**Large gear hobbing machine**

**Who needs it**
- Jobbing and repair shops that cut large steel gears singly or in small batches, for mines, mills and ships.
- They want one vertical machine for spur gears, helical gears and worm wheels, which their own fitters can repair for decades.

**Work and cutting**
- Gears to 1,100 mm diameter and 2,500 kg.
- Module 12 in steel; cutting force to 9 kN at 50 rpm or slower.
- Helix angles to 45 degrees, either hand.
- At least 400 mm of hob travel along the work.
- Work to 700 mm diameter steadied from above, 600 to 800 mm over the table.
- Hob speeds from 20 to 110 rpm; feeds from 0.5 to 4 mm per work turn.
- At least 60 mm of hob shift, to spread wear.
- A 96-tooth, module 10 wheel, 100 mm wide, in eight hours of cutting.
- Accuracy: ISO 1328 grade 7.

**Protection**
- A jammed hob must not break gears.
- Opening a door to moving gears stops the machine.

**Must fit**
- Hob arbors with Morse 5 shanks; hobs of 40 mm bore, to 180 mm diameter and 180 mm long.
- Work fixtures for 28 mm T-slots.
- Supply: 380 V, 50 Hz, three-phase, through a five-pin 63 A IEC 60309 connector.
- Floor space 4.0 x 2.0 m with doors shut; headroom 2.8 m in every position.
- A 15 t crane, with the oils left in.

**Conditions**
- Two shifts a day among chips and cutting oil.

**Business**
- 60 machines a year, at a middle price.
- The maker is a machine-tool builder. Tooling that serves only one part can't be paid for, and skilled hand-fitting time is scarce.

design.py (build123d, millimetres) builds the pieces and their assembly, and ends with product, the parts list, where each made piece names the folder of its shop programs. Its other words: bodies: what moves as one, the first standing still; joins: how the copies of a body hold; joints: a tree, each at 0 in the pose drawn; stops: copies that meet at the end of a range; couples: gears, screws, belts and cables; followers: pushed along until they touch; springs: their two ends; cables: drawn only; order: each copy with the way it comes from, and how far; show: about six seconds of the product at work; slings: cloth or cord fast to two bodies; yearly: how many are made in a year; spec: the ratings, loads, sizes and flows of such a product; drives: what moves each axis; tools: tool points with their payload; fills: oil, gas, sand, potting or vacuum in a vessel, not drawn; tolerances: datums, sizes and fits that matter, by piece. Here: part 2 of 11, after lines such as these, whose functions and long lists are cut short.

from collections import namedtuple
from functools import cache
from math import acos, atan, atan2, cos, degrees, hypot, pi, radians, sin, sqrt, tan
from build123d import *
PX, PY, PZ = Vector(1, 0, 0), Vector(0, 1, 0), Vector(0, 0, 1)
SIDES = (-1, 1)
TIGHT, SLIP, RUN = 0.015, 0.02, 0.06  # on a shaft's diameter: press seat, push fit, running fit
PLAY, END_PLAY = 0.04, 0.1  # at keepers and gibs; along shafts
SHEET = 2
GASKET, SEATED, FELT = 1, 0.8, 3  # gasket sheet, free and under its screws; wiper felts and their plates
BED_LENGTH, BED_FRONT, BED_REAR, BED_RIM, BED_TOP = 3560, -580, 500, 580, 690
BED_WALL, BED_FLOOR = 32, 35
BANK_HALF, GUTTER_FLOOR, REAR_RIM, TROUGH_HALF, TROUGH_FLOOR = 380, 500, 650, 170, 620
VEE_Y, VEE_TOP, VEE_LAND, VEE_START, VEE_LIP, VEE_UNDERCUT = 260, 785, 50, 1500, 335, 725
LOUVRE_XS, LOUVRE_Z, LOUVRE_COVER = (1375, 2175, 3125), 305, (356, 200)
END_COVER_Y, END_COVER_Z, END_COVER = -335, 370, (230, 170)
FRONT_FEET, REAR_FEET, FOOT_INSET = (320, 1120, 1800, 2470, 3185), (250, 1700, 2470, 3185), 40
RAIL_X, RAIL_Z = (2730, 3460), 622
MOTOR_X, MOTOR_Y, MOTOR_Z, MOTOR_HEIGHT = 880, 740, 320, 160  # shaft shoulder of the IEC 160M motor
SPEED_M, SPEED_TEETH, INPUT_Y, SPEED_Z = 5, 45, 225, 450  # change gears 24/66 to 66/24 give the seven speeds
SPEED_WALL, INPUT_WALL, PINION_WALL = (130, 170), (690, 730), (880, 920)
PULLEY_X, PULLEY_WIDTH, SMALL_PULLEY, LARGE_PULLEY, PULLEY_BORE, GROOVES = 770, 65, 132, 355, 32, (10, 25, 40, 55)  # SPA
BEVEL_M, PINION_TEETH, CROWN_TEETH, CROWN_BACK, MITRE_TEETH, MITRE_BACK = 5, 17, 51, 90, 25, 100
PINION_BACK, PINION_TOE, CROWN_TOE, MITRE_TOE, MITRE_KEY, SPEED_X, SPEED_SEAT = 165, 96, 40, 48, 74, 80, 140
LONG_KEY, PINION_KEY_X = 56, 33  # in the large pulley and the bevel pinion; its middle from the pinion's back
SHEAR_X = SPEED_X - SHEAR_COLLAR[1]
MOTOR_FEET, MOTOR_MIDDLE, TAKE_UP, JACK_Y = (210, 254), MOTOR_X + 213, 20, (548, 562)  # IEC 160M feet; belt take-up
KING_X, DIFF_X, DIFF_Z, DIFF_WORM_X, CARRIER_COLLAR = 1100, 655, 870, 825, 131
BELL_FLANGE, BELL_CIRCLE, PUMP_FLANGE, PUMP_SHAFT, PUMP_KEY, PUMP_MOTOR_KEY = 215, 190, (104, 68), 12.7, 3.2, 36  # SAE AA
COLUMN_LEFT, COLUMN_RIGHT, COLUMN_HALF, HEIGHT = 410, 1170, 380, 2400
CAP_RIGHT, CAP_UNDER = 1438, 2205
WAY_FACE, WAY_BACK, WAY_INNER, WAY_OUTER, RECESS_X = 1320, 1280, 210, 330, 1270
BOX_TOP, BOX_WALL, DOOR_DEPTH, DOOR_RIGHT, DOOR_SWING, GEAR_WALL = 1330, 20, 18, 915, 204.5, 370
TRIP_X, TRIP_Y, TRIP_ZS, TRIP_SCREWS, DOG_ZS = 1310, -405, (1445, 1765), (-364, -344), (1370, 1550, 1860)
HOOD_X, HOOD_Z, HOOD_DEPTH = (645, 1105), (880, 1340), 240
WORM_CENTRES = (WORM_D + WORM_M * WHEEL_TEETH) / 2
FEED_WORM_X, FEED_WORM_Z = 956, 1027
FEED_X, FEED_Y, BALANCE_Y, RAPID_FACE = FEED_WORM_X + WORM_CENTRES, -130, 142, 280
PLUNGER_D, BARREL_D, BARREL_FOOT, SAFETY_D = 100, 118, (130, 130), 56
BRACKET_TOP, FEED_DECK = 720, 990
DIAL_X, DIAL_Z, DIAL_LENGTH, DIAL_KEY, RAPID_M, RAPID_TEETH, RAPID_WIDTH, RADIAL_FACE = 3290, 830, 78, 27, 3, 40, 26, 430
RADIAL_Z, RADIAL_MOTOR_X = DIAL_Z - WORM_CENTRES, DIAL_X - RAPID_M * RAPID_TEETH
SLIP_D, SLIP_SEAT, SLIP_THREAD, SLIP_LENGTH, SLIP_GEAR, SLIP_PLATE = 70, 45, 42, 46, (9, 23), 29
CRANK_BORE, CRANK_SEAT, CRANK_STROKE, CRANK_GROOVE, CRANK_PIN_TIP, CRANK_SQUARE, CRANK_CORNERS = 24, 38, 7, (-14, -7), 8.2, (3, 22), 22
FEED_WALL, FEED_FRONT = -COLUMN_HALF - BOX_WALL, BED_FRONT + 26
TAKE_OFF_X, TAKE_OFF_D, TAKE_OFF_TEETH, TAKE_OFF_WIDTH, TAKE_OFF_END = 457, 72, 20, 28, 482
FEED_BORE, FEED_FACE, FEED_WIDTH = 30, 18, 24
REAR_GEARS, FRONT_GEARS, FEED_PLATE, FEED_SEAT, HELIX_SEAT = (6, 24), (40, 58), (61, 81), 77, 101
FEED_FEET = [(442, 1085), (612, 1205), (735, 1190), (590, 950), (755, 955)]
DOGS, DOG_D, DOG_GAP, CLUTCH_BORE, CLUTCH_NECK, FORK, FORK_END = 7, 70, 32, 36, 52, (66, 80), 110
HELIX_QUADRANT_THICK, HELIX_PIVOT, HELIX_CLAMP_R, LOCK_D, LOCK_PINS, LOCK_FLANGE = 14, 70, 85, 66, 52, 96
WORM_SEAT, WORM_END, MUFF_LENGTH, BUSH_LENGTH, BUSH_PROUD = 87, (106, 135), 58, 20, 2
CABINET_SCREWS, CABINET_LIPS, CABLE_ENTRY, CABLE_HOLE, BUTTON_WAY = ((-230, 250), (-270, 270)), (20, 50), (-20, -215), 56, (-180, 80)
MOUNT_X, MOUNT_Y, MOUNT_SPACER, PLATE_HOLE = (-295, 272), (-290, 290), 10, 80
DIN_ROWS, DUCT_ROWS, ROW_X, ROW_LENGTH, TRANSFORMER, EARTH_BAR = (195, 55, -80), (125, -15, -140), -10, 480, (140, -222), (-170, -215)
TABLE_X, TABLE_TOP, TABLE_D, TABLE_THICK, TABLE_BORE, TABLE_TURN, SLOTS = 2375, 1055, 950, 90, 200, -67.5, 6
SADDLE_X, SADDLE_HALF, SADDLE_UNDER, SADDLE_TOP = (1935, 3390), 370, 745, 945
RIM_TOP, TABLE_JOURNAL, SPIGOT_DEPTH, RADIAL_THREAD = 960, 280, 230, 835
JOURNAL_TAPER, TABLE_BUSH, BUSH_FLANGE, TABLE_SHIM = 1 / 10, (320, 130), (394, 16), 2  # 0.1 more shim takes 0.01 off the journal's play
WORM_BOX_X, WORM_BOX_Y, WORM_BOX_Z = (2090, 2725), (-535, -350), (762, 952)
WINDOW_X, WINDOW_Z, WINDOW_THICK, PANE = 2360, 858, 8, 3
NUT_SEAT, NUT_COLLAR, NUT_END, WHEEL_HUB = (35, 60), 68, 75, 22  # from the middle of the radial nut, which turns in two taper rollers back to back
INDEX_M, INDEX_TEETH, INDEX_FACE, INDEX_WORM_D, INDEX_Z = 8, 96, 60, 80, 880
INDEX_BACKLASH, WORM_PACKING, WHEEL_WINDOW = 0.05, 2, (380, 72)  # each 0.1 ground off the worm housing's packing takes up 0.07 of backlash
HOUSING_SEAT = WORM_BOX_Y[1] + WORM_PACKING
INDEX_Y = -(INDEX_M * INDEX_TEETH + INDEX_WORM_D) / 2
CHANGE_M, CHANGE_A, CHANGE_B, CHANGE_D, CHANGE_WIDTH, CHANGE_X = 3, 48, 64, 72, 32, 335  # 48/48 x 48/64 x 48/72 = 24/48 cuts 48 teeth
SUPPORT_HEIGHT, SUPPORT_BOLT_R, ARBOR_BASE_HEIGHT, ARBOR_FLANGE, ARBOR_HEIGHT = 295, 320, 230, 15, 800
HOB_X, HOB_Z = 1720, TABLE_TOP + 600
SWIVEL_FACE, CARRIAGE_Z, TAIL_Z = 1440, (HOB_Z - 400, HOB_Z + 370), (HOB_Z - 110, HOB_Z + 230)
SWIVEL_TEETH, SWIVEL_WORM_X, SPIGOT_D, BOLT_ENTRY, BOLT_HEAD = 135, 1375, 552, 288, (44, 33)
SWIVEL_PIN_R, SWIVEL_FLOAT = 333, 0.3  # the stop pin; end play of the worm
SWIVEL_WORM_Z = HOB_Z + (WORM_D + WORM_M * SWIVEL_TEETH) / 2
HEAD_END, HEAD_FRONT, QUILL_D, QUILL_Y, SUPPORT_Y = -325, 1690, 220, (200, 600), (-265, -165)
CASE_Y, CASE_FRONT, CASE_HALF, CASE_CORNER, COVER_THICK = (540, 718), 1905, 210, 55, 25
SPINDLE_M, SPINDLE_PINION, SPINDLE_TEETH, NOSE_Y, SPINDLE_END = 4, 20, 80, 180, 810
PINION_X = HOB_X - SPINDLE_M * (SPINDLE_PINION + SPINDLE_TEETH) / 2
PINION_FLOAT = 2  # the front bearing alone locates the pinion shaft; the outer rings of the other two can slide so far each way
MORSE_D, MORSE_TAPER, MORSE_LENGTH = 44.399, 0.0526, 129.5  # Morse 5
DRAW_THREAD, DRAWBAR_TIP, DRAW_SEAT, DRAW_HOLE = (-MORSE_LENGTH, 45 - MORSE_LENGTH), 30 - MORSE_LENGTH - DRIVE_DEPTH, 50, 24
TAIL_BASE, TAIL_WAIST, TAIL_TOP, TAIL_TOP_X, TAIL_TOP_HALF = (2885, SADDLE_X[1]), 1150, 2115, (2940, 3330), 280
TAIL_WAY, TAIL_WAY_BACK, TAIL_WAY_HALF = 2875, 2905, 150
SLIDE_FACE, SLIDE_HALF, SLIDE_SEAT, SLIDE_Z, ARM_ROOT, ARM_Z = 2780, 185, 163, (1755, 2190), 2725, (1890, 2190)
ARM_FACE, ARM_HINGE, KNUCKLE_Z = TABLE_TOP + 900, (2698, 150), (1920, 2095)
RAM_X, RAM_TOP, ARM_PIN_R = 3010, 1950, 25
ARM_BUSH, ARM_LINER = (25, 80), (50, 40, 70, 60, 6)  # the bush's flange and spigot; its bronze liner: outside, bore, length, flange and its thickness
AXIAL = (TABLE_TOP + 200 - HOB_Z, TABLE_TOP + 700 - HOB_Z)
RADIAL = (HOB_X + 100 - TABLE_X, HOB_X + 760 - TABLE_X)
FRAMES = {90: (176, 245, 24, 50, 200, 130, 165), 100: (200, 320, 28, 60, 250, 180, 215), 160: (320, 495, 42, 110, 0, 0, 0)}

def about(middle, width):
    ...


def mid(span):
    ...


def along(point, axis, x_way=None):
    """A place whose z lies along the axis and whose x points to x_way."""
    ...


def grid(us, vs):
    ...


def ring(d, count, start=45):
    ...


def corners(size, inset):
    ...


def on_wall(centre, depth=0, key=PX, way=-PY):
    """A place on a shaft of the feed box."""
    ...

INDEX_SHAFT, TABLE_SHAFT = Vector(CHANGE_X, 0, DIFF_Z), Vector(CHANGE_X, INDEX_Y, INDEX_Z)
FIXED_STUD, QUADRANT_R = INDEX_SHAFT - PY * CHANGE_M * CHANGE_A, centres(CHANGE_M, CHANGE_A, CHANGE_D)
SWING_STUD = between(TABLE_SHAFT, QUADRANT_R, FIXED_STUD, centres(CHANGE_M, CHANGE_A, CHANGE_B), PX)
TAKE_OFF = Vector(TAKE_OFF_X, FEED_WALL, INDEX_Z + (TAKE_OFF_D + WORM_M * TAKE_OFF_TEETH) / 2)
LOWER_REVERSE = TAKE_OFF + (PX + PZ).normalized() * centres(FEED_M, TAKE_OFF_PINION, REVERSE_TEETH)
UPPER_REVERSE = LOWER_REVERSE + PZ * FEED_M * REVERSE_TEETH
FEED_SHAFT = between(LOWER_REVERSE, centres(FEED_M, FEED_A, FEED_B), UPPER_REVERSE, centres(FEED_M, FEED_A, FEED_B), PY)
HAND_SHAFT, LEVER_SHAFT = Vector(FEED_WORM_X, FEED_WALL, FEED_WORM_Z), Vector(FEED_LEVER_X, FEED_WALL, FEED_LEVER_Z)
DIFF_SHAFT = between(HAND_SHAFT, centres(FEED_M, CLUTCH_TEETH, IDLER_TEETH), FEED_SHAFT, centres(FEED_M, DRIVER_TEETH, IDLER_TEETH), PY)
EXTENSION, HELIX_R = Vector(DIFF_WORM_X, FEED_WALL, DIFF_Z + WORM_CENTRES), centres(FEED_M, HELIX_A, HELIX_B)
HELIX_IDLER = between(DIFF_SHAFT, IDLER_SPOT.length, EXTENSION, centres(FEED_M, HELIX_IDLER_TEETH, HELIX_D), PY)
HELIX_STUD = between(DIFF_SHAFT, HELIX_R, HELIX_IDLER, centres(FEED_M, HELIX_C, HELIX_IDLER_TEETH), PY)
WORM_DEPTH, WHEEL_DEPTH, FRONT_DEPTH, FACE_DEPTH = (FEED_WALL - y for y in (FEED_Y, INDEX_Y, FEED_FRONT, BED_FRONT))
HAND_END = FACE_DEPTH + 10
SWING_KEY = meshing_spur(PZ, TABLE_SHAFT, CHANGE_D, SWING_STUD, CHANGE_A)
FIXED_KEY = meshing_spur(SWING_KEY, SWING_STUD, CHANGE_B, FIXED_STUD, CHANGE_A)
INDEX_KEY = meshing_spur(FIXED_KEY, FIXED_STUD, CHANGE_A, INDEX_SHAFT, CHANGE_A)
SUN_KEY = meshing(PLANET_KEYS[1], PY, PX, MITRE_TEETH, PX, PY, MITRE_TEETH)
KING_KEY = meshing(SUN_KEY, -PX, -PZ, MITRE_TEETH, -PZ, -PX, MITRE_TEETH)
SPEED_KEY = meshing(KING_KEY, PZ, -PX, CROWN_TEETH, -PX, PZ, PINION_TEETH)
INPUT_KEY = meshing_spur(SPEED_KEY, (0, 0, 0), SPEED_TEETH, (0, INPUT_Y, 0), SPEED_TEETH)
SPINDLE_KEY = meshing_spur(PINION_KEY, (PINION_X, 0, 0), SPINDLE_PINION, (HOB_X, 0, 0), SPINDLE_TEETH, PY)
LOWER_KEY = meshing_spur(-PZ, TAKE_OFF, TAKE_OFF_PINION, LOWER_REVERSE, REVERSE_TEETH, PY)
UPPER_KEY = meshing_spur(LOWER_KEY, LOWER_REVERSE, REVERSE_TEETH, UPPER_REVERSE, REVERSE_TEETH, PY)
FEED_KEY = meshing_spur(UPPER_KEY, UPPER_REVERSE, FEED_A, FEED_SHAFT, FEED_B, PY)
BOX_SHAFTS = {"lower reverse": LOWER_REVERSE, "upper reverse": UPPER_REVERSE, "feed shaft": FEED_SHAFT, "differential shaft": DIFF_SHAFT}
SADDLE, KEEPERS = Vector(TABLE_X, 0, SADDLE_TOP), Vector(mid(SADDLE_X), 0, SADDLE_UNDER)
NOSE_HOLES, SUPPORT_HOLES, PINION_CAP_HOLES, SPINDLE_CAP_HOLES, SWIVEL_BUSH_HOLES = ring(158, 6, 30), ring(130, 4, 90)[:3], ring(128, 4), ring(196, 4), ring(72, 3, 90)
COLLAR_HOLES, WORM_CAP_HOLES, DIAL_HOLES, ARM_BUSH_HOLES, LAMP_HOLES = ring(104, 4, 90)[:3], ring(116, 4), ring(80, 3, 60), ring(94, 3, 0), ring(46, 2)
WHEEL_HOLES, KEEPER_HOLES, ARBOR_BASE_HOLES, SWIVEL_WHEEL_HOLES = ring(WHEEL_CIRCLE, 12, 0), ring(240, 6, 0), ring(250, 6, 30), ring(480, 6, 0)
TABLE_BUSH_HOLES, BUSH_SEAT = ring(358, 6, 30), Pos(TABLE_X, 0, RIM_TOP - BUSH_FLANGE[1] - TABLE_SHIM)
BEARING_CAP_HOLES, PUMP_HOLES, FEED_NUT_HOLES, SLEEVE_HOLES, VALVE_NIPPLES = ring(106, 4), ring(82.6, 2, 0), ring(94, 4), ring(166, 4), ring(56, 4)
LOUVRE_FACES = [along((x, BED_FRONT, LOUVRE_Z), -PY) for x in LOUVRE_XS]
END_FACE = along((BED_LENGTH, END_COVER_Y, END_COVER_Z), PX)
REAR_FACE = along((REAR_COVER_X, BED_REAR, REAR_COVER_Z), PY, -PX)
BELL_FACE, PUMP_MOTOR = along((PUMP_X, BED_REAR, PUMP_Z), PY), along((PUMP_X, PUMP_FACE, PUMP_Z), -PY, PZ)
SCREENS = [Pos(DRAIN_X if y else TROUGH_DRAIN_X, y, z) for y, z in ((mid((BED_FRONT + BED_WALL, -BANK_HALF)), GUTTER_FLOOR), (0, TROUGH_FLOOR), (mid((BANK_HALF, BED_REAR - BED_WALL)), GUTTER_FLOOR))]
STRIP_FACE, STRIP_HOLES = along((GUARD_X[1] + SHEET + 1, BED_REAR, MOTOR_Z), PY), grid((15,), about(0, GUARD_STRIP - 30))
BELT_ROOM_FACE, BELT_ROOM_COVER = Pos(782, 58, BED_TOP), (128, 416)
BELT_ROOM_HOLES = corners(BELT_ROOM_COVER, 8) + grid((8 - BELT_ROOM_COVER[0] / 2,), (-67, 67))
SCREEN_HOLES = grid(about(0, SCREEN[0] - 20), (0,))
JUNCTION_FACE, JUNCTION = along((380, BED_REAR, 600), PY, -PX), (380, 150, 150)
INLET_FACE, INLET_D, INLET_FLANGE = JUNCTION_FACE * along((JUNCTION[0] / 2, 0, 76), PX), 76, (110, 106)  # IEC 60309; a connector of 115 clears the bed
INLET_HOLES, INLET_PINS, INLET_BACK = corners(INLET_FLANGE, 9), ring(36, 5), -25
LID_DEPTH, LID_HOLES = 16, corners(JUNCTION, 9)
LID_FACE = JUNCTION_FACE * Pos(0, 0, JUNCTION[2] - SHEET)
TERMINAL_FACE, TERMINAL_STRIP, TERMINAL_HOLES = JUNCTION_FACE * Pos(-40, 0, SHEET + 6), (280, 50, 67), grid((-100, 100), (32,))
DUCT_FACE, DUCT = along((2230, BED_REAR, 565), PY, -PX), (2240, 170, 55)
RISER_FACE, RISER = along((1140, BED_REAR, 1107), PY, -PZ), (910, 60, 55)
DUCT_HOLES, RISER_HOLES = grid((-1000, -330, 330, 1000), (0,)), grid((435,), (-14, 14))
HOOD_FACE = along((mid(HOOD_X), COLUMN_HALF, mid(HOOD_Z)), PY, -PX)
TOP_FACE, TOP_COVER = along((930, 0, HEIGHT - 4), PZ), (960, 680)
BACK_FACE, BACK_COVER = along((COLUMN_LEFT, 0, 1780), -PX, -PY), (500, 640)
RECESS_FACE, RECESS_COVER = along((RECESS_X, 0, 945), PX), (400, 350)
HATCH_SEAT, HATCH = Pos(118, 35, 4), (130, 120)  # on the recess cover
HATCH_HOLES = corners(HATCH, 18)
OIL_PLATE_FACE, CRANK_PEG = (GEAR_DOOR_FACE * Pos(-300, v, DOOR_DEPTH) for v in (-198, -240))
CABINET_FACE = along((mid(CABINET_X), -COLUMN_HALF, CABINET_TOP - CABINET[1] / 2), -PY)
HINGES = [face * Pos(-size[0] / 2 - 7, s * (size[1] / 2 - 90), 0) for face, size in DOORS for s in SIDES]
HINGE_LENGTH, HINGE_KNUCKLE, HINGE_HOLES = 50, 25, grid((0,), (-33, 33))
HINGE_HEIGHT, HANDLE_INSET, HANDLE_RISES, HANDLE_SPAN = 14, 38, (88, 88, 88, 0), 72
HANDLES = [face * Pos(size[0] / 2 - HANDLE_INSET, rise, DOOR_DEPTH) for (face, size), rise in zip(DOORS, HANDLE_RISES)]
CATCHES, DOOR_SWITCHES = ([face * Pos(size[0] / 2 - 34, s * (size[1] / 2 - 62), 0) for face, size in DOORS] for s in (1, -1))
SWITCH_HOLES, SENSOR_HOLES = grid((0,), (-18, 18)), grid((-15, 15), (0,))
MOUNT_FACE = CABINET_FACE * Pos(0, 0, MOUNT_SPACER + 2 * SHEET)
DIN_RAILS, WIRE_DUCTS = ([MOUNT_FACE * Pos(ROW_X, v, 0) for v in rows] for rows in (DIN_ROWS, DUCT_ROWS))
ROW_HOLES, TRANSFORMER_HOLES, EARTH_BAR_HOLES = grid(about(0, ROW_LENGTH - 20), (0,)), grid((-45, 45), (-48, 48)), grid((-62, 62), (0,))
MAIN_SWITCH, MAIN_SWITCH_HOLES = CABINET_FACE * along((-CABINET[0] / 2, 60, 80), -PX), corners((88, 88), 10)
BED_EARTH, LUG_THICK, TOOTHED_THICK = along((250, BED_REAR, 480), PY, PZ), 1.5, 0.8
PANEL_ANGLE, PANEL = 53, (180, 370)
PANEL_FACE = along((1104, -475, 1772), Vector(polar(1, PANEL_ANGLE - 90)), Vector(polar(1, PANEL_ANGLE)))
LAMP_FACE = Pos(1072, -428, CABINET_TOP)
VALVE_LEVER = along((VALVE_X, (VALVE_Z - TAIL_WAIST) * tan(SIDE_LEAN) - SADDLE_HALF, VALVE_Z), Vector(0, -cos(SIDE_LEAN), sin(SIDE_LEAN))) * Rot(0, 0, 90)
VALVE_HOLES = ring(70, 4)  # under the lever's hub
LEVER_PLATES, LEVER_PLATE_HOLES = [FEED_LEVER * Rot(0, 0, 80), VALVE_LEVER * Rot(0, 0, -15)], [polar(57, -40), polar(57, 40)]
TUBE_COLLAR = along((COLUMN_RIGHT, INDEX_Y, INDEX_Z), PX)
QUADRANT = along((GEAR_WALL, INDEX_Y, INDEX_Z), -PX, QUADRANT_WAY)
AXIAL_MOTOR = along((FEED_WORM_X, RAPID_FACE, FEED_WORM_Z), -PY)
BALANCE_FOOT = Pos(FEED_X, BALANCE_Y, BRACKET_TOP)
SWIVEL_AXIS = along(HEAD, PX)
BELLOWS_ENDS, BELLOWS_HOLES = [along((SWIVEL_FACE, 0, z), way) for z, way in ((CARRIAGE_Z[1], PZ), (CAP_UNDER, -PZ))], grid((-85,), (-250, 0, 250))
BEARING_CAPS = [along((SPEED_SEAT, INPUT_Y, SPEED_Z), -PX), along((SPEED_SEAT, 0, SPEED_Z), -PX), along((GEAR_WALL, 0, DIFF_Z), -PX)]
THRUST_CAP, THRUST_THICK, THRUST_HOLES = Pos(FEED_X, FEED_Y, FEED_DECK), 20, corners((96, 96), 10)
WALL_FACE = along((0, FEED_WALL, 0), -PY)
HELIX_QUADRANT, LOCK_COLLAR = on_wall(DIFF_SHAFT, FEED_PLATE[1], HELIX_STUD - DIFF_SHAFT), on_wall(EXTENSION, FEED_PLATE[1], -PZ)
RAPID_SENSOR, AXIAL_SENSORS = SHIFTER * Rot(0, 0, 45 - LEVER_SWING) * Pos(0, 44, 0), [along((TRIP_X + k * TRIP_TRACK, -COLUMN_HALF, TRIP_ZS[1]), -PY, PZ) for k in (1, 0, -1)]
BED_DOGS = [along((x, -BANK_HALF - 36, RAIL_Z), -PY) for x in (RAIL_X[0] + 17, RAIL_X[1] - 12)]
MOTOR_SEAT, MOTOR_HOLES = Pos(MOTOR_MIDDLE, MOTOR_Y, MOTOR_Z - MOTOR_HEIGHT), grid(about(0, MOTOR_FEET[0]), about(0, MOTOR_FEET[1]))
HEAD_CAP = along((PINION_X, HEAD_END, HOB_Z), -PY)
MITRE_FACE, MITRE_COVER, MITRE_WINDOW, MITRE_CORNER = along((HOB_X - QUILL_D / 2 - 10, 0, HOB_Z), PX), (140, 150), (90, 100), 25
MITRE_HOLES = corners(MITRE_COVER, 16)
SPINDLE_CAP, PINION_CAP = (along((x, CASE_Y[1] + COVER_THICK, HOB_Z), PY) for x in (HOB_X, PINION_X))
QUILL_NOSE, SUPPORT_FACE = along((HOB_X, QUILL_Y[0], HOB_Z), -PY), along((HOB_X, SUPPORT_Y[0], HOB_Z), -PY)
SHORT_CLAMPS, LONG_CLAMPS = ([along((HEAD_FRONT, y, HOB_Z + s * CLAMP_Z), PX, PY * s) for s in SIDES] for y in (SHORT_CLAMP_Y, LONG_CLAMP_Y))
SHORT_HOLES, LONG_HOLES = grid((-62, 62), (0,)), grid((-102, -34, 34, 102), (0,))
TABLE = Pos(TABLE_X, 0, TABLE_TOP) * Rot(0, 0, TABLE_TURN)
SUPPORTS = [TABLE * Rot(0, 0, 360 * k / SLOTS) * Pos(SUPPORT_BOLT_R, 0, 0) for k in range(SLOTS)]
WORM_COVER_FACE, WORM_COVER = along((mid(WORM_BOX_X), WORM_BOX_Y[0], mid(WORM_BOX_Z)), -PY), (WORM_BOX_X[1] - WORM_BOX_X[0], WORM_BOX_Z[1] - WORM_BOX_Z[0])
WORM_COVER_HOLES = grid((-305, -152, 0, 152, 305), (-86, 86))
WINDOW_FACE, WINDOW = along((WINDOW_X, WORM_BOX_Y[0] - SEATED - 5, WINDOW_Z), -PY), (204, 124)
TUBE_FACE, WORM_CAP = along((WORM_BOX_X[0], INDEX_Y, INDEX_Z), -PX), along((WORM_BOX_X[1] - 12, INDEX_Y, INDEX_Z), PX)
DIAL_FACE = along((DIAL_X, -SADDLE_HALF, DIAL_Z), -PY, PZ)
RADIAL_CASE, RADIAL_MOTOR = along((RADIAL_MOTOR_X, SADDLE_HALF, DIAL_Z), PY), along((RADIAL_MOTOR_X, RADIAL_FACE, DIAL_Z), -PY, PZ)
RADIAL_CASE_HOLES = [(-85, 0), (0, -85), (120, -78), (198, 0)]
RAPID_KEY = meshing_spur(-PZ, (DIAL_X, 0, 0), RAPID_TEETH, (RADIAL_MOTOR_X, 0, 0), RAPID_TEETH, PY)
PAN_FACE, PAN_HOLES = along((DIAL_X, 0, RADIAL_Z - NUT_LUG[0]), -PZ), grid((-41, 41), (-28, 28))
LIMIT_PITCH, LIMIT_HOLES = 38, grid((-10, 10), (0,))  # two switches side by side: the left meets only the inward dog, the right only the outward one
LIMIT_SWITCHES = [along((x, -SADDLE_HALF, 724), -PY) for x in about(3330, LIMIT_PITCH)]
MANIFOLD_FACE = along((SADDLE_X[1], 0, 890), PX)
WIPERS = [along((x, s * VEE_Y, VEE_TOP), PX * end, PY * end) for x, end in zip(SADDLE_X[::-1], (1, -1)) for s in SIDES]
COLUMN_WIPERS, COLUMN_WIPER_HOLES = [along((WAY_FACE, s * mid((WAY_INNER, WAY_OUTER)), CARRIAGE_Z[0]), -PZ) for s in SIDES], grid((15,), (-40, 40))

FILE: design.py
WIPER_HOLES = [(-62, -20), (-22, 12), (22, 12), (62, -20)]
SCREW_BRACKET, SCREW_BRACKET_HOLES = Pos(SADDLE_X[1] + RADIAL[1], 0, REAR_RIM), grid((32,), (-260, -90, 90, 380))
TAIL_LEAN = atan((TAIL_BASE[1] - TAIL_TOP_X[1]) / (TAIL_TOP - TAIL_WAIST))
TAIL_COVER_Z, TAIL_COVER = 1710, (380, 420)
TAIL_COVER_FACE = along((TAIL_BASE[1] - (TAIL_COVER_Z - TAIL_WAIST) * tan(TAIL_LEAN), 0, TAIL_COVER_Z), Vector(cos(TAIL_LEAN), 0, sin(TAIL_LEAN))) * Pos(0, 0, -4)
RAM_FOOT = Pos(RAM_X, 0, SADDLE_TOP)
SWIVEL_PIN, ARM_STOP = SWIVEL_AXIS * Pos(SWIVEL_PIN_R, 0, -20), Pos(ARM_HINGE[0] + ARM_PIN_R, ARM_HINGE[1], KNUCKLE_Z[1] - 10)
OIL_CUPS = [Pos(TAIL_TOP_X[0] + 50, -225, TAIL_TOP), along((TAIL_BASE[1], 20, SADDLE_TOP + 22), PX)]
ARM_OILER, TAIL_EYE = Pos(TABLE_X, 0, ARM_FACE + sum(ARM_BUSH)), (3120, 0)
SPINDLE_NOSE, INDEX_WORM = along((HOB_X, NOSE_Y, HOB_Z), -PY, SPINDLE_KEY), along((TABLE_X, INDEX_Y, INDEX_Z), PX, PY)
DIAL, DIAL_TICKS, DIAL_SCREW = DIAL_FACE * Rot(0, 0, 180), ring(109.5, 50, 0), along((0, (24 + TIGHT) / 2, 34), PY)
SLEEVE_SCREW = along((-(45 + TIGHT) / 2, 0, WORM_BOX_X[0] - 35 - TABLE_X), -PX)
RAPID_GEAR = along((DIAL_X, RADIAL_FACE - 17, DIAL_Z), -PY, -PZ)
RADIAL_SLIP, FEED_SLIP = along(RADIAL_MOTOR.position - PY * FRAMES[90][3], PY, RAPID_KEY), on_wall(FEED_SHAFT, REAR_GEARS[1] - SLIP_GEAR[1], FEED_KEY)
SLIP_SCREWS = {d: along((-d / 2, 0, 4), -PX) for d in (FRAMES[90][2], FEED_BORE)}
CRANKS = {"axial crank": on_wall(HAND_SHAFT, HAND_END), "radial crank": DIAL * Pos(0, 0, DIAL_LENGTH)}
CRANK_PINS = [along((0, s * CRANK_PIN_TIP, CRANK_GROOVE[0] + 3), PY * s) for s in SIDES]
RAPID_SCREW = along((-(24 + TIGHT) / 2, 0, RAPID_WIDTH + 6), -PX)
SPOOL_SCREW = along((-6, 0, 22), -PX)
ARM_SCREW = along((ARM_HINGE[0], ARM_HINGE[1] + (30 + TIGHT) / 2, KNUCKLE_Z[1] + 15), PY)

# Oil and coolant. Places on the valve block count from its middle.
VALVE_FACE, VALVE_BLOCK = along((GEAR_WALL, 150, 1130), -PX, -PY), (180, 80, 60)
PORTS = {"pump": -58, "balance": -29, "tank": 0, "saddle": 29, "lubrication": 58}
BLOCK_FRONT, BLOCK_BACK = ({name: VALVE_FACE * along((x, 0, z), way) for name, x in PORTS.items()} for z, way in ((VALVE_BLOCK[2], PZ), (0, -PZ)))
GALLERY, SWITCH_PORT = (VALVE_FACE * along((x, y, VALVE_BLOCK[2] / 2), way) for x, y, way in ((-VALVE_BLOCK[0] / 2, 0, -PX), (PORTS["balance"], VALVE_BLOCK[1] / 2, PY)))
REGULATOR_LENGTH = 40  # it passes 4 of the pump's 11 l/min to the tailstock, so the gallery stays at 30 bar
BLOCK_UNIONS = {**BLOCK_BACK, "pump": GALLERY, "saddle": BLOCK_BACK["saddle"] * Pos(0, 0, REGULATOR_LENGTH)}
SMALL_PORTS, CARTRIDGES = [*BLOCK_BACK.values(), BLOCK_FRONT["pump"], GALLERY, SWITCH_PORT], [BLOCK_FRONT["tank"], BLOCK_FRONT["lubrication"]]
FILTER_FACE, FILTER_HEAD, FILTER_BOWL, FILTER_HOLES = along((GEAR_WALL, 220, 1010), -PX, -PY), (70, 70, 60), (54, 135), grid((-22, 22), (24,))
FILTER_PORTS = [along((s * FILTER_HEAD[0] / 2, 0, FILTER_HEAD[2] / 2), PX * s) for s in (1, -1)]  # in, out
PORT_D, CARTRIDGE_D, PORT_PITCH, PORT_DEPTH = 14, 20, 1.5, 15  # ISO 9974
SUCTION, FILLER, DRAINS = along((0, 20, -105), -PZ), Pos(230, 260, BED_TOP), [along((195, BED_FRONT, 60), -PY), along((2280, BED_REAR, 60), PY)]  # of tank and sump
# The tank's sight glasses stand at 200 (full) and 130, 40 over the suction; its lowest opening, the speed gears' drain, lies 70 over the upper one
LEVEL_PORTS = [along((550, BED_REAR, z), PY) for z in (130, 200)]
MANIFOLD, MANIFOLD_PORT, SADDLE_PIPES = (270, 96, 26), along((135, -5, 13), PX), (105, 70)
METERING = Pos(SADDLE_PIPES[1], MANIFOLD_PORT.position.Y, 0)
TANK_PIPES, COLUMN_PIPES, COOLANT_PIPE, PUMP_WAY = [(GEAR_WALL - FILTER_HEAD[2] / 2, 120), (560, 200), (640, 235)], [(1060, 830), (1030, 830)], (1200, 245), (1170, 245)
RING_OIL_R, VEE_OIL_X, WAY_OIL_Y, WAY_OIL_Z = 245, 3150, 270, HOB_Z + 300
OIL_HOSE, MITRE_OIL = 6, (KING_X + 64, 0)  # the hole in the carriage's tail lies over the mitres' mesh
ARCH_X, ARCH_Z, HOSE_LOOP, CABLE_LOOP = FEED_X - 30, WAY_OIL_Z + AXIAL[1] + 50, 160, 120  # where the oil hoses come down to the carriage; radii of the loops to the saddle
DISTRIBUTOR, DISTRIBUTOR_HOLES, OUTLET_SPOTS = Pos(884, 0, DIFF_Z + 68), grid((0,), (-42, 42)), grid((6, -6), range(-30, 31, 10))
DIVIDER, DIVIDER_SPOTS, RADIAL_OIL, TAIL_OIL = Pos(3220, 0, SADDLE_TOP), grid((0,), range(-30, 31, 12)), (DIAL_X - 12, 0), grid((-105, 105), (1780,))
INDEX_OIL_WAY, FEED_OIL_WAY = (-100, 1085), (FEED_WALL - mid(FRONT_GEARS), 1240)
COOLANT_PUMP, COOLANT_HOLES = along((LOUVRE_XS[-1] + 115, -VEE_Y - 12, LOUVRE_Z), -PY), grid((0,), (-40, 40))  # behind the last louvres, clear of the lifting bar

COLUMN_STUDS = grid((480, 680, 880, 1090), about(0, 616))
TAIL_STUDS = grid((3020, 3250), about(0, 670)) + grid((3355,), (-245, 0, 245))
FEET = grid(FRONT_FEET, (BED_FRONT + FOOT_INSET,)) + grid(REAR_FEET, (BED_REAR - FOOT_INSET,))

# ---------------------------------------------------------------- screws, bearings and keys

Screws = namedtuple("Screws", "kind d length grip places")
CAP, BUTTON, HEX, LOCKED = "Cap screw", "Button screw", "Hex bolt", "Hex bolt, thread lock,"


def screws(kind, d, length, grip, faces, spots=((0, 0),)):
    """A set of screws at spots on the tapped faces; their heads bear grip above them."""
    return Screws(kind, d, length, grip, [face * Pos(u, v, grip) for face in (faces if isinstance(faces, list) else [faces]) for u, v in spots])


def level(z):
    return Pos(0, 0, z)


# Shaft ends that carry a washer and a screw
SHAFT_ENDS = {
    "input gear": along((SPEED_X, INPUT_Y, SPEED_Z), -PX), "speed gear": along((SHEAR_X, 0, SPEED_Z), -PX),
    "large pulley": along((PULLEY_X + PULLEY_WIDTH, INPUT_Y, SPEED_Z), PX),
    "crown wheel": along((KING_X, 0, SPEED_Z + CROWN_TOE), -PZ), "index gear": along(INDEX_SHAFT - PX * CHANGE_WIDTH, -PX),
    "table gear": along(TABLE_SHAFT - PX * CHANGE_WIDTH, -PX), "fixed stud": along(FIXED_STUD - PX * (2 * CHANGE_WIDTH + 0.3), -PX),
    "swing stud": along(SWING_STUD - PX * (2 * CHANGE_WIDTH + 0.3), -PX)}
SMALL_ENDS = {
    "bevel pinion": along((KING_X - PINION_TOE, 0, SPEED_Z), PX), "lower reverse": on_wall(LOWER_REVERSE, HELIX_SEAT), "upper reverse": on_wall(UPPER_REVERSE, HELIX_SEAT),
    "feed shaft": on_wall(FEED_SHAFT, HELIX_SEAT), "differential shaft": on_wall(DIFF_SHAFT, HELIX_SEAT + 2 * FEED_WIDTH), "extension": on_wall(EXTENSION, HELIX_SEAT + FEED_WIDTH + 0.3)}
STUD_ENDS = [on_wall(centre, HELIX_SEAT + 2 * FEED_WIDTH + 0.3) for centre in (HELIX_STUD, HELIX_IDLER)]
# The small pulley is drawn on by the shaft's M16 centre hole until its hub meets the shoulder; two set screws keep it there
MOTOR_PULLEY, PULLEY_HUB = along((PULLEY_X, MOTOR_Y, MOTOR_Z), PX, PZ), 68
PULLEY_SCREWS = [along(way * (FRAMES[160][2] + TIGHT) / 2 + PZ * (PULLEY_WIDTH + 30), way) for way in (-PX, PY)]

# The short screws of the bearing caps and of all that rides on carriage and head are set in medium thread lock
SCREWS = {
    **{name: screws(LOCKED, 12, 25, 6, end) for name, end in SHAFT_ENDS.items()},
    **{name: screws(LOCKED, 10, 25, 5, end) for name, end in SMALL_ENDS.items()},
    "feet": screws(HEX, 24, 65, 65 - BED_FLOOR, level(BED_FLOOR), FEET),
    "louvres": screws(BUTTON, 6, 12, SHEET, LOUVRE_FACES, corners(LOUVRE_COVER, 12)),
    "end cover": screws(BUTTON, 6, 12, SHEET, END_FACE, corners(END_COVER, 12)),
    "rear cover": screws(BUTTON, 6, 12, SHEET, REAR_FACE, corners(LOUVRE_COVER, 12)),
    "screens": screws(BUTTON, 6, 12, SHEET, SCREENS, SCREEN_HOLES),
    "dog rail": screws(CAP, 8, 25, 8, along((mid(RAIL_X), -BANK_HALF, RAIL_Z), -PY), grid((-310, 0, 310), (0,))),
    "motor base": screws(HEX, 16, 50, 25, along((MOTOR_MIDDLE, BED_REAR, 0), PY, -PX), grid((-160, 160), (45, 90))),
    "main motor": screws(HEX, 12, 80, 42.5, MOTOR_SEAT * Rot(180, 0, 0), MOTOR_HOLES),
    "jacks": screws(HEX, 12, 55, 21, along((MOTOR_MIDDLE, JACK_Y[0], MOTOR_Z - MOTOR_HEIGHT + 12), -PY), grid(about(0, MOTOR_FEET[0]), (0,))),
    "bed dogs": screws(CAP, 8, 25, 12, BED_DOGS),
    "speed caps": screws(CAP, 6, 16, 4, BEARING_CAPS[:2], BEARING_CAP_HOLES),
    "index cap": screws(CAP, 6, 16, 4, BEARING_CAPS[2], BEARING_CAP_HOLES),
    "thrust cap": screws(CAP, 8, 25, 10, THRUST_CAP, THRUST_HOLES),
    "feed box": screws(CAP, 10, 80, 62, WALL_FACE, FEED_FEET),
    "helix quadrant": screws(CAP, 12, 35, HELIX_QUADRANT_THICK + 2.5, HELIX_QUADRANT, [(0, -HELIX_CLAMP_R)]),
    "rapid sensor": screws(BUTTON, 5, 10, 3, RAPID_SENSOR, SENSOR_HOLES),
    "axial sensor": screws(BUTTON, 5, 10, 3, AXIAL_SENSORS, SENSOR_HOLES),
    "catches": screws(BUTTON, 5, 10, 4, CATCHES),
    "door switches": screws(BUTTON, 5, 10, 4, DOOR_SWITCHES, SWITCH_HOLES),
    "rails": screws(BUTTON, 5, 10, 1, DIN_RAILS, ROW_HOLES),
    "wire ducts": screws(BUTTON, 5, 10, 2, WIRE_DUCTS, ROW_HOLES),
    "transformer": screws(BUTTON, 5, 10, 2, MOUNT_FACE * Pos(TRANSFORMER), TRANSFORMER_HOLES),
    "earth bar": screws(BUTTON, 5, 10, 4, MOUNT_FACE * Pos(EARTH_BAR), EARTH_BAR_HOLES),
    "main switch": screws(BUTTON, 5, 10, 4, MAIN_SWITCH, MAIN_SWITCH_HOLES),
    "bed earth": screws(CAP, 8, 25, LUG_THICK + TOOTHED_THICK, BED_EARTH),
    "belt guard": screws(BUTTON, 6, 12, SHEET, along((732, BED_REAR, 420), PY), grid((0,), (-170, 0, 170))),
    "guard strip": screws(BUTTON, 6, 12, SHEET, STRIP_FACE, STRIP_HOLES),
    "pump bell": screws(CAP, 10, 30, 14, BELL_FACE, ring(BELL_CIRCLE, 4, 0)),
    "pump motor": screws(LOCKED, 10, 25, 10, PUMP_MOTOR * Rot(180, 0, 0), ring(FRAMES[90][6], 4)),
    "pump": screws(CAP, 8, 25, 12, BELL_FACE * Rot(180, 0, 0), PUMP_HOLES),  # SAE AA
    "junction box": screws(BUTTON, 6, 12, SHEET, JUNCTION_FACE, grid(about(0, JUNCTION[0] + 24), (-50, 50))),
    "inlet": screws(BUTTON, 5, 10, 4, INLET_FACE, INLET_HOLES),
    "junction lid": screws(BUTTON, 5, 10, SHEET, LID_FACE, LID_HOLES),
    "supply terminals": screws(BUTTON, 5, 10, 5, TERMINAL_FACE, TERMINAL_HOLES),
    "belt room cover": screws(BUTTON, 6, 12, SHEET + SEATED, BELT_ROOM_FACE, BELT_ROOM_HOLES),
    "duct": screws(BUTTON, 6, 12, SHEET, DUCT_FACE, DUCT_HOLES),
    "riser": screws(BUTTON, 6, 12, SHEET, RISER_FACE, RISER_HOLES),
    "drive bracket": screws(CAP, 16, 55, 30, level(BED_TOP), [(880, 185), (880, -160), (1205, 185), (1205, -185)]),
    "pedestal": screws(CAP, 16, 55, 30, level(BED_TOP), grid((499,), about(0, 190))),
    "carrier cover": screws(CAP, 10, 30, 13, along((DIFF_X - MITRE_BACK - END_PLAY, 0, DIFF_Z), -PX), grid((-112, 112), (-28, 28))),
    "plunger": screws(CAP, 16, 65, 40, Pos(FEED_X, BALANCE_Y, TAIL_Z[1] - 40)),
    "hinges": screws(BUTTON, 5, 10, 4, HINGES, HINGE_HOLES),
    "balance": screws(CAP, 12, 35, 16, BALANCE_FOOT, corners(BARREL_FOOT, 12)),
    "axial motor": screws(CAP, 12, 35, 12, AXIAL_MOTOR * Rot(180, 0, 0), ring(FRAMES[100][6], 4)),
    "hood": screws(BUTTON, 6, 12, SHEET, HOOD_FACE, grid((-150, 150), about(0, HOOD_Z[1] - HOOD_Z[0] + 26))),
    "top cover": screws(BUTTON, 6, 12, 4, TOP_FACE, corners(TOP_COVER, 14)),
    "back cover": screws(BUTTON, 6, 12, 4, BACK_FACE, corners(BACK_COVER, 14)),
    "recess cover": screws(BUTTON, 6, 12, 4, RECESS_FACE, corners(RECESS_COVER, 14)),
    "hatch": screws(BUTTON, 5, 10, 4, RECESS_FACE * HATCH_SEAT, HATCH_HOLES),
    "gearbox side": screws(CAP, 16, 45, BOX_WALL, along((0, -COLUMN_HALF, 0), -PY), grid((560, 820), (800, 1250))),
    "gearbox end": screws(CAP, 16, 65, COLUMN_LEFT - GEAR_WALL, along((COLUMN_LEFT, 0, 0), -PX, -PY), grid((-300, 250), (790, 1250))),
    "tube collar": screws(CAP, 6, 16, 6, TUBE_COLLAR, COLLAR_HOLES),
    "quadrant": screws(HEX, 16, 50, 25, QUADRANT, [(270, 0)]),
    "cabinet": screws(CAP, 8, 25, MOUNT_SPACER + 2 * SHEET, CABINET_FACE, grid(*CABINET_SCREWS)),
    "button housing": screws(CAP, 8, 25, 10, along((1075, -COLUMN_HALF, 0), -PY), grid((0,), (1640, 1900))),
    "button plate": screws(BUTTON, 5, 10, SHEET, PANEL_FACE, grid((-60, 60), about(0, PANEL[1] - 14))),
    "handles": screws(BUTTON, 5, 10, SHEET, [h * Rot(180, 0, 0) for h in HANDLES], grid((0,), about(0, HANDLE_SPAN))),
    "lamp": screws(BUTTON, 5, 10, 4, LAMP_FACE, LAMP_HOLES),
    "feed plate": screws(BUTTON, 5, 10, SHEET, LEVER_PLATES[0], LEVER_PLATE_HOLES),
    "valve plate": screws(BUTTON, 5, 10, SHEET, LEVER_PLATES[1], LEVER_PLATE_HOLES),
    "trip brackets": screws(CAP, 8, 25, 12, [along((COLUMN_RIGHT, 0, z), PX) for z in TRIP_ZS], grid(TRIP_SCREWS, (0,))),
    "carriage keepers": screws(CAP, 12, 35, 12, along((WAY_BACK, 0, mid(CARRIAGE_Z)), -PX), grid((-360, 360), (-340, -170, 0, 170, 340))),
    "apron": screws(BUTTON, 6, 12, SHEET, along((WAY_FACE, 0, CARRIAGE_Z[0] + 25), -PX), grid((-170, 0, 170), (0,))),
    "bellows foot": screws(BUTTON, 6, 12, SHEET, BELLOWS_ENDS[0], BELLOWS_HOLES),
    "bellows top": screws(BUTTON, 6, 12, SHEET, BELLOWS_ENDS[1], BELLOWS_HOLES),
    "feed nut": screws(CAP, 8, 25, 10, along((FEED_X, FEED_Y, TAIL_Z[0]), -PZ), FEED_NUT_HOLES),
    "centre sleeve": screws(CAP, 8, 25, 6, SWIVEL_AXIS * Pos(0, 0, -56), SLEEVE_HOLES),
    "swivel wheel": screws(CAP, 10, 30, 13, SWIVEL_AXIS * Pos(0, 0, -50) * Rot(180, 0, 0), SWIVEL_WHEEL_HOLES),
    "swivel bush": screws(CAP, 6, 16, 4, along((SWIVEL_WORM_X, -COLUMN_HALF, SWIVEL_WORM_Z), -PY), SWIVEL_BUSH_HOLES),
    "gear cover": screws(CAP, 8, 25, 10, along((0, CASE_Y[1], HOB_Z), PY), grid((1470, 1620, 1830), (-185, 185))),
    "head cap": screws(CAP, 6, 16, 4, HEAD_CAP, PINION_CAP_HOLES),
    "mitre cover": screws(BUTTON, 6, 12, 3 + SEATED, MITRE_FACE, MITRE_HOLES),
    "spindle cap": screws(CAP, 6, 16, 6, SPINDLE_CAP, SPINDLE_CAP_HOLES),
    "pinion cap": screws(CAP, 6, 16, 4, PINION_CAP, PINION_CAP_HOLES),
    "nose ring": screws(CAP, 6, 16, 4, QUILL_NOSE, NOSE_HOLES),
    "support ring": screws(CAP, 6, 16, 4, SUPPORT_FACE, SUPPORT_HOLES),
    "short clamps": screws(CAP, 16, 45, 16, SHORT_CLAMPS, SHORT_HOLES),
    "long clamps": screws(CAP, 16, 45, 16, LONG_CLAMPS, LONG_HOLES),
    "index wheel": screws(CAP, 12, 35, 15, TABLE * Pos(0, 0, INDEX_Z + 30 - TABLE_TOP) * Rot(180, 0, 0), WHEEL_HOLES),
    "table keeper": screws(CAP, 10, 30, 8, TABLE * Pos(0, 0, -SPIGOT_DEPTH) * Rot(180, 0, 0), KEEPER_HOLES),
    "table bush": screws(CAP, 8, 25, 7 + TABLE_SHIM, BUSH_SEAT, TABLE_BUSH_HOLES),
    "supports": screws(HEX, 24, 65, 25, SUPPORTS),
    "arbor base": screws(CAP, 12, 35, ARBOR_FLANGE, TABLE, ARBOR_BASE_HOLES),
    "work arbor": screws(HEX, 20, 80, ARBOR_BASE_HEIGHT - MORSE_LENGTH - DRAW_SEAT, TABLE * level(ARBOR_BASE_HEIGHT - MORSE_LENGTH) * Rot(180, 0, 0)),

    "worm housing": screws(CAP, 16, 55, 20 + WORM_PACKING, along((TABLE_X, HOUSING_SEAT, 805), -PY), grid((-180, -60, 60, 180), (0,))),
    "worm cover": screws(BUTTON, 5, 16, 5 + SEATED, WORM_COVER_FACE, WORM_COVER_HOLES),
    "window": screws(BUTTON, 5, 16, WINDOW_THICK, WINDOW_FACE, corners(WINDOW, 8)),
    "tube": screws(CAP, 6, 16, 6, TUBE_FACE, WORM_CAP_HOLES),
    "worm cap": screws(CAP, 6, 16, 4, WORM_CAP, WORM_CAP_HOLES),
    "saddle keepers": screws(CAP, 10, 30, 15, along(KEEPERS, -PZ), grid(range(-600, 601, 300), (-354, 354))),
    "wipers": screws(BUTTON, 5, 16, 2 * FELT, WIPERS, WIPER_HOLES),
    "column wipers": screws(BUTTON, 5, 16, 2 * FELT, COLUMN_WIPERS, COLUMN_WIPER_HOLES),
    "dial flange": screws(CAP, 6, 16, 4, DIAL_FACE, DIAL_HOLES),
    "radial case": screws(CAP, 8, 60, 45, RADIAL_CASE, RADIAL_CASE_HOLES),
    "radial motor": screws(LOCKED, 10, 25, 10, RADIAL_MOTOR * Rot(180, 0, 0), ring(FRAMES[90][6], 4)),
    "manifold": screws(CAP, 8, 25, 12, MANIFOLD_FACE, grid((-115, 115), (-32, 32))),
    "limit switch": screws(BUTTON, 5, 16, 7, LIMIT_SWITCHES, LIMIT_HOLES),
    "screw bracket": screws(CAP, 16, 55, 30, SCREW_BRACKET, SCREW_BRACKET_HOLES),
    "tail cover": screws(BUTTON, 6, 12, 4, TAIL_COVER_FACE, corners(TAIL_COVER, 14)),
    "ram": screws(CAP, 12, 35, 16, RAM_FOOT, grid(about(0, 52), about(0, 105))),  # ISO 6020-2 flange, bore 50
    "ram rod": screws(CAP, 16, 65, 40, Pos(RAM_X, 0, RAM_TOP)),
    "slide keepers": screws(CAP, 10, 30, 10, [along((TAIL_WAY - 30, s * SLIDE_SEAT, mid(ARM_Z)), PY * s) for s in SIDES], grid((0,), (-110, 0, 110))),
    "arm plate": screws(CAP, 16, 45, 18, along((SLIDE_FACE, 0, mid(ARM_Z)), -PX), grid((-60, 60), (-100, 100))),
    "arm": screws(HEX, 16, 50, 20, along((ARM_ROOT + 20, 0, mid(ARM_Z)), -PX), grid((-135,), (-120, 0, 120))),
    "arm bush": screws(CAP, 8, 25, 10, along((TABLE_X, 0, ARM_FACE + 25), -PZ), ARM_BUSH_HOLES),
    "valve block": screws(CAP, 8, 60, 45, VALVE_FACE, corners(VALVE_BLOCK, 10)),
    "filter": screws(CAP, 8, 60, 45, FILTER_FACE, FILTER_HOLES),
    "distributor": screws(BUTTON, 5, 16, 7, DISTRIBUTOR, DISTRIBUTOR_HOLES),
    "divider": screws(BUTTON, 5, 16, 7, DIVIDER, DISTRIBUTOR_HOLES),
    "wheel pan": screws(BUTTON, 6, 12, SHEET, PAN_FACE, PAN_HOLES),
    "coolant pump": screws(CAP, 8, 25, 8, COOLANT_PUMP, COOLANT_HOLES),
    "valve": screws(CAP, 6, 16, 7, VALVE_LEVER * Pos(0, 0, -48), VALVE_HOLES),
    "saddle plugs": screws(BUTTON, 6, 12, 0, along((0, -SADDLE_HALF, 890), -PY), grid((2865, 3160), (0,))),
    "bank plugs": screws(BUTTON, 6, 12, 0, along((2860, BANK_HALF, 665), PY), grid((-35, 35), (0,))),
    "crank peg": screws(HEX, 12, 55, SHEET, CRANK_PEG * Rot(180, 0, 0)),
}

# Screws that hold in sheet have a clinch nut behind it
CLINCHED = {sheet: [place * Pos(0, 0, -SCREWS[name].grip - SHEET) * Rot(180, 0, 0) for name, first in sets for place in SCREWS[name].places[first:]] for sheet, sets in {
    "Cabinet": [("main switch", 0)],
    "Cabinet frame": [("catches", 3), ("door switches", 6), ("hinges", 12)],
    "Mounting plate": [("rails", 0), ("wire ducts", 0), ("transformer", 0), ("earth bar", 0)]}.items()}

# Rolling bearings: size, the shoulder that they stand on, and the shaft's body
BEARINGS = {
    "input left": ("6209", along((SPEED_SEAT + 19, INPUT_Y, SPEED_Z), -PX), "input shaft"),
    "input right": ("6208", along((INPUT_WALL[1] - 18, INPUT_Y, SPEED_Z), PX), "input shaft"),
    "speed left": ("6209", along((SPEED_SEAT + 19, 0, SPEED_Z), -PX), "speed shaft"),
    "speed right": ("6208", along((PINION_WALL[1] - 18, 0, SPEED_Z), PX), "speed shaft"),
    "take-off rear": ("6205", on_wall(TAKE_OFF, -15), "take-off shaft"),
    "take-off front": ("6205", on_wall(TAKE_OFF, FEED_PLATE[0] + 15, way=PY), "take-off shaft"),
    **{f"{name} rear": ("6205", on_wall(centre, -15), name) for name, centre in BOX_SHAFTS.items()},
    **{f"{name} front": ("6206", on_wall(centre, FEED_SEAT, way=PY), name) for name, centre in BOX_SHAFTS.items()},
    "king lower": ("6209", along((KING_X, 0, SPEED_Z + CROWN_BACK + 19), -PZ), "king shaft"),
    "king upper": ("6209", along((KING_X, 0, DIFF_Z - MITRE_BACK - 19), PZ), "king shaft"),
    "spline top": ("6209", along((KING_X, 0, CAP_UNDER + 21), PZ), "king shaft"),
    "sun right": ("6209", along((KING_X - MITRE_BACK - 19, 0, DIFF_Z), PX), "sun shaft"),
    "carrier right": ("6014", along((867, 0, DIFF_Z), -PX), "frame"),
    "carrier left": ("6014", along((500, 0, DIFF_Z), PX), "frame"),
    "index": ("6209", along((GEAR_WALL + 19, 0, DIFF_Z), -PX), "index shaft"),
    "table shaft left": ("6209", along((GEAR_WALL - 6, INDEX_Y, INDEX_Z), -PX), "table shaft"),
    "table shaft right": ("6209", along((COLUMN_LEFT - 19, INDEX_Y, INDEX_Z), PX), "table shaft"),
    "feed thrust": ("7208", along((FEED_X, FEED_Y, FEED_DECK - 36), PZ), "feed screw"),
    "feed top": ("6208", along((FEED_X, FEED_Y, CAP_UNDER + 22), PZ), "feed screw"),
    "feed worm front": ("6205", along((FEED_WORM_X, FEED_Y - WORM_SEAT, FEED_WORM_Z), -PY), "feed worm"),
    "feed worm rear": ("6205", along((FEED_WORM_X, FEED_Y + WORM_SEAT, FEED_WORM_Z), PY), "feed worm"),
    "diff worm front": ("6205", along((DIFF_WORM_X, -WORM_SEAT, DIFF_Z + WORM_CENTRES), -PY), "frame"),
    "diff worm rear": ("6205", along((DIFF_WORM_X, WORM_SEAT, DIFF_Z + WORM_CENTRES), PY), "frame"),
    "sliding lower": ("6014", along((KING_X, 0, HOB_Z + MITRE_BACK + 20), -PZ), "sliding mitre"),
    "sliding upper": ("6014", along((KING_X, 0, HOB_Z + 190), PZ), "sliding mitre"),
    "centre left": ("6209", along((KING_X + MITRE_BACK + 19, 0, HOB_Z), -PX), "centre shaft"),
    "centre right": ("6209", along((PINION_X - MITRE_BACK - 19, 0, HOB_Z), PX), "centre shaft"),
    "pinion front": ("6208", along((PINION_X, HEAD_END + 23, HOB_Z), -PY), "pinion shaft"),
    "pinion middle": ("6209", along((PINION_X, MITRE_BACK, HOB_Z), PY), "pinion shaft"),
    "pinion rear": ("6209", along((PINION_X, CASE_Y[1] + PINION_FLOAT, HOB_Z), PY), "pinion shaft"),
    "spindle front": ("32018", along((HOB_X, QUILL_Y[0] + 36, HOB_Z), -PY), "spindle"),
    "spindle rear": ("32016", along((HOB_X, QUILL_Y[1] - 29, HOB_Z), PY), "spindle"),
    "index worm left": ("30211", along((WORM_BOX_X[0] + 29, INDEX_Y, INDEX_Z), -PX), "index worm"),
    "index worm right": ("30211", along((WORM_BOX_X[1] - 61, INDEX_Y, INDEX_Z), PX), "index worm"),
    "radial nut left": ("32014", along((DIAL_X - NUT_SEAT[0], 0, RADIAL_Z), -PX), "radial nut"),
    "radial nut right": ("32014", along((DIAL_X + NUT_SEAT[0], 0, RADIAL_Z), PX), "radial nut"),
    "radial worm front": ("6205", along((DIAL_X, 15 - SADDLE_HALF, DIAL_Z), -PY), "radial worm"),
    "radial worm rear": ("6205", along((DIAL_X, SADDLE_HALF - 15, DIAL_Z), PY), "radial worm"),
}

# Parallel keys: shaft diameter, the key's middle on the shaft's axis, the body, and the length if not the usual one
KEYS = {
    "small pulley": (42, along((PULLEY_X + 32, MOTOR_Y, MOTOR_Z), PX, PZ), "main rotor"),
    "large pulley": (PULLEY_BORE, along((PULLEY_X + 32, INPUT_Y, SPEED_Z), PX, INPUT_KEY), "input shaft", LONG_KEY),
    "input gear": (40, along((SPEED_X + 25, INPUT_Y, SPEED_Z), PX, INPUT_KEY), "input shaft"),
    "shear collar": (40, along((mid((SHEAR_X, SPEED_X)), 0, SPEED_Z), PX, SPEED_KEY), "speed shaft"),
    "bevel pinion": (35, along((KING_X - PINION_BACK + PINION_KEY_X, 0, SPEED_Z), PX, SPEED_KEY), "speed shaft", LONG_KEY),
    "crown wheel": (45, along((KING_X, 0, SPEED_Z + 65), PZ, KING_KEY), "king shaft"),
    "king mitre": (45, along((KING_X, 0, DIFF_Z - MITRE_KEY), PZ, KING_KEY), "king shaft"),
    "sun drive": (45, along((KING_X - MITRE_KEY, 0, DIFF_Z), PX, SUN_KEY), "sun shaft"),
    "sun right": (45, along((DIFF_X + MITRE_KEY, 0, DIFF_Z), PX, SUN_KEY), "sun shaft"),
    "sun left": (45, along((DIFF_X - MITRE_KEY, 0, DIFF_Z), PX, INDEX_KEY), "index shaft"),
    "carrier": (70, along((DIFF_WORM_X, 0, DIFF_Z), PX, -PY), "frame"),
    "index gear": (35, along(INDEX_SHAFT - PX * 16, PX, INDEX_KEY), "index shaft"),
    "fixed inner": (35, along(FIXED_STUD - PX * 16, PX, FIXED_KEY), "fixed sleeve"),
    "fixed outer": (35, along(FIXED_STUD - PX * 48, PX, FIXED_KEY), "fixed sleeve"),
    "swing inner": (35, along(SWING_STUD - PX * 16, PX, SWING_KEY), "swing sleeve"),
    "swing outer": (35, along(SWING_STUD - PX * 48, PX, SWING_KEY), "swing sleeve"),
    "table gear": (35, along(TABLE_SHAFT - PX * 16, PX, PZ), "table shaft"),
    "index sleeve": (45, along((WORM_BOX_X[0] - 35, INDEX_Y, INDEX_Z), PX, PY), "index worm"),
    "feed wheel": (40, along((FEED_X, FEED_Y, FEED_WORM_Z - 10), PZ, -PX), "feed screw"),
    "hand shaft": (24, along((FEED_WORM_X, FEED_Y - 120, FEED_WORM_Z), PY), "feed worm"),
    "rapid worm": (24, along((FEED_WORM_X, FEED_Y + 120, FEED_WORM_Z), PY), "feed worm"),
    "rapid motor": (28, along((FEED_WORM_X, RAPID_FACE - 36, FEED_WORM_Z), PY), "feed worm"),
    "rapid muff": (24, along((FEED_WORM_X, FEED_Y + 151, FEED_WORM_Z), PY), "feed worm"),
    "rapid coupling": (24, along((FEED_WORM_X, RAPID_FACE - 76, FEED_WORM_Z), PY), "feed worm"),
    "hand muff": (24, on_wall(HAND_SHAFT, WORM_DEPTH + 151), "feed worm"),
    "clutch": (CLUTCH_BORE, on_wall(HAND_SHAFT, 60), "feed worm"),
    "take-off worm": (45, along((TAKE_OFF_X - 10, INDEX_Y, INDEX_Z), PX, PZ), "table shaft"),
    "take-off wheel": (FEED_BORE, on_wall(TAKE_OFF, WHEEL_DEPTH, -PZ), "take-off shaft"),
    "lower reverse": (FEED_BORE, on_wall(LOWER_REVERSE, FRONT_GEARS[1] - FEED_WIDTH / 2, LOWER_KEY), "lower reverse"),
    "upper reverse": (FEED_BORE, on_wall(UPPER_REVERSE, FRONT_GEARS[1] - FEED_WIDTH / 2, UPPER_KEY), "upper reverse"),
    "spare end": (FEED_BORE, on_wall(LOWER_REVERSE, FEED_SEAT + FEED_WIDTH / 2, LOWER_KEY), "lower reverse"),
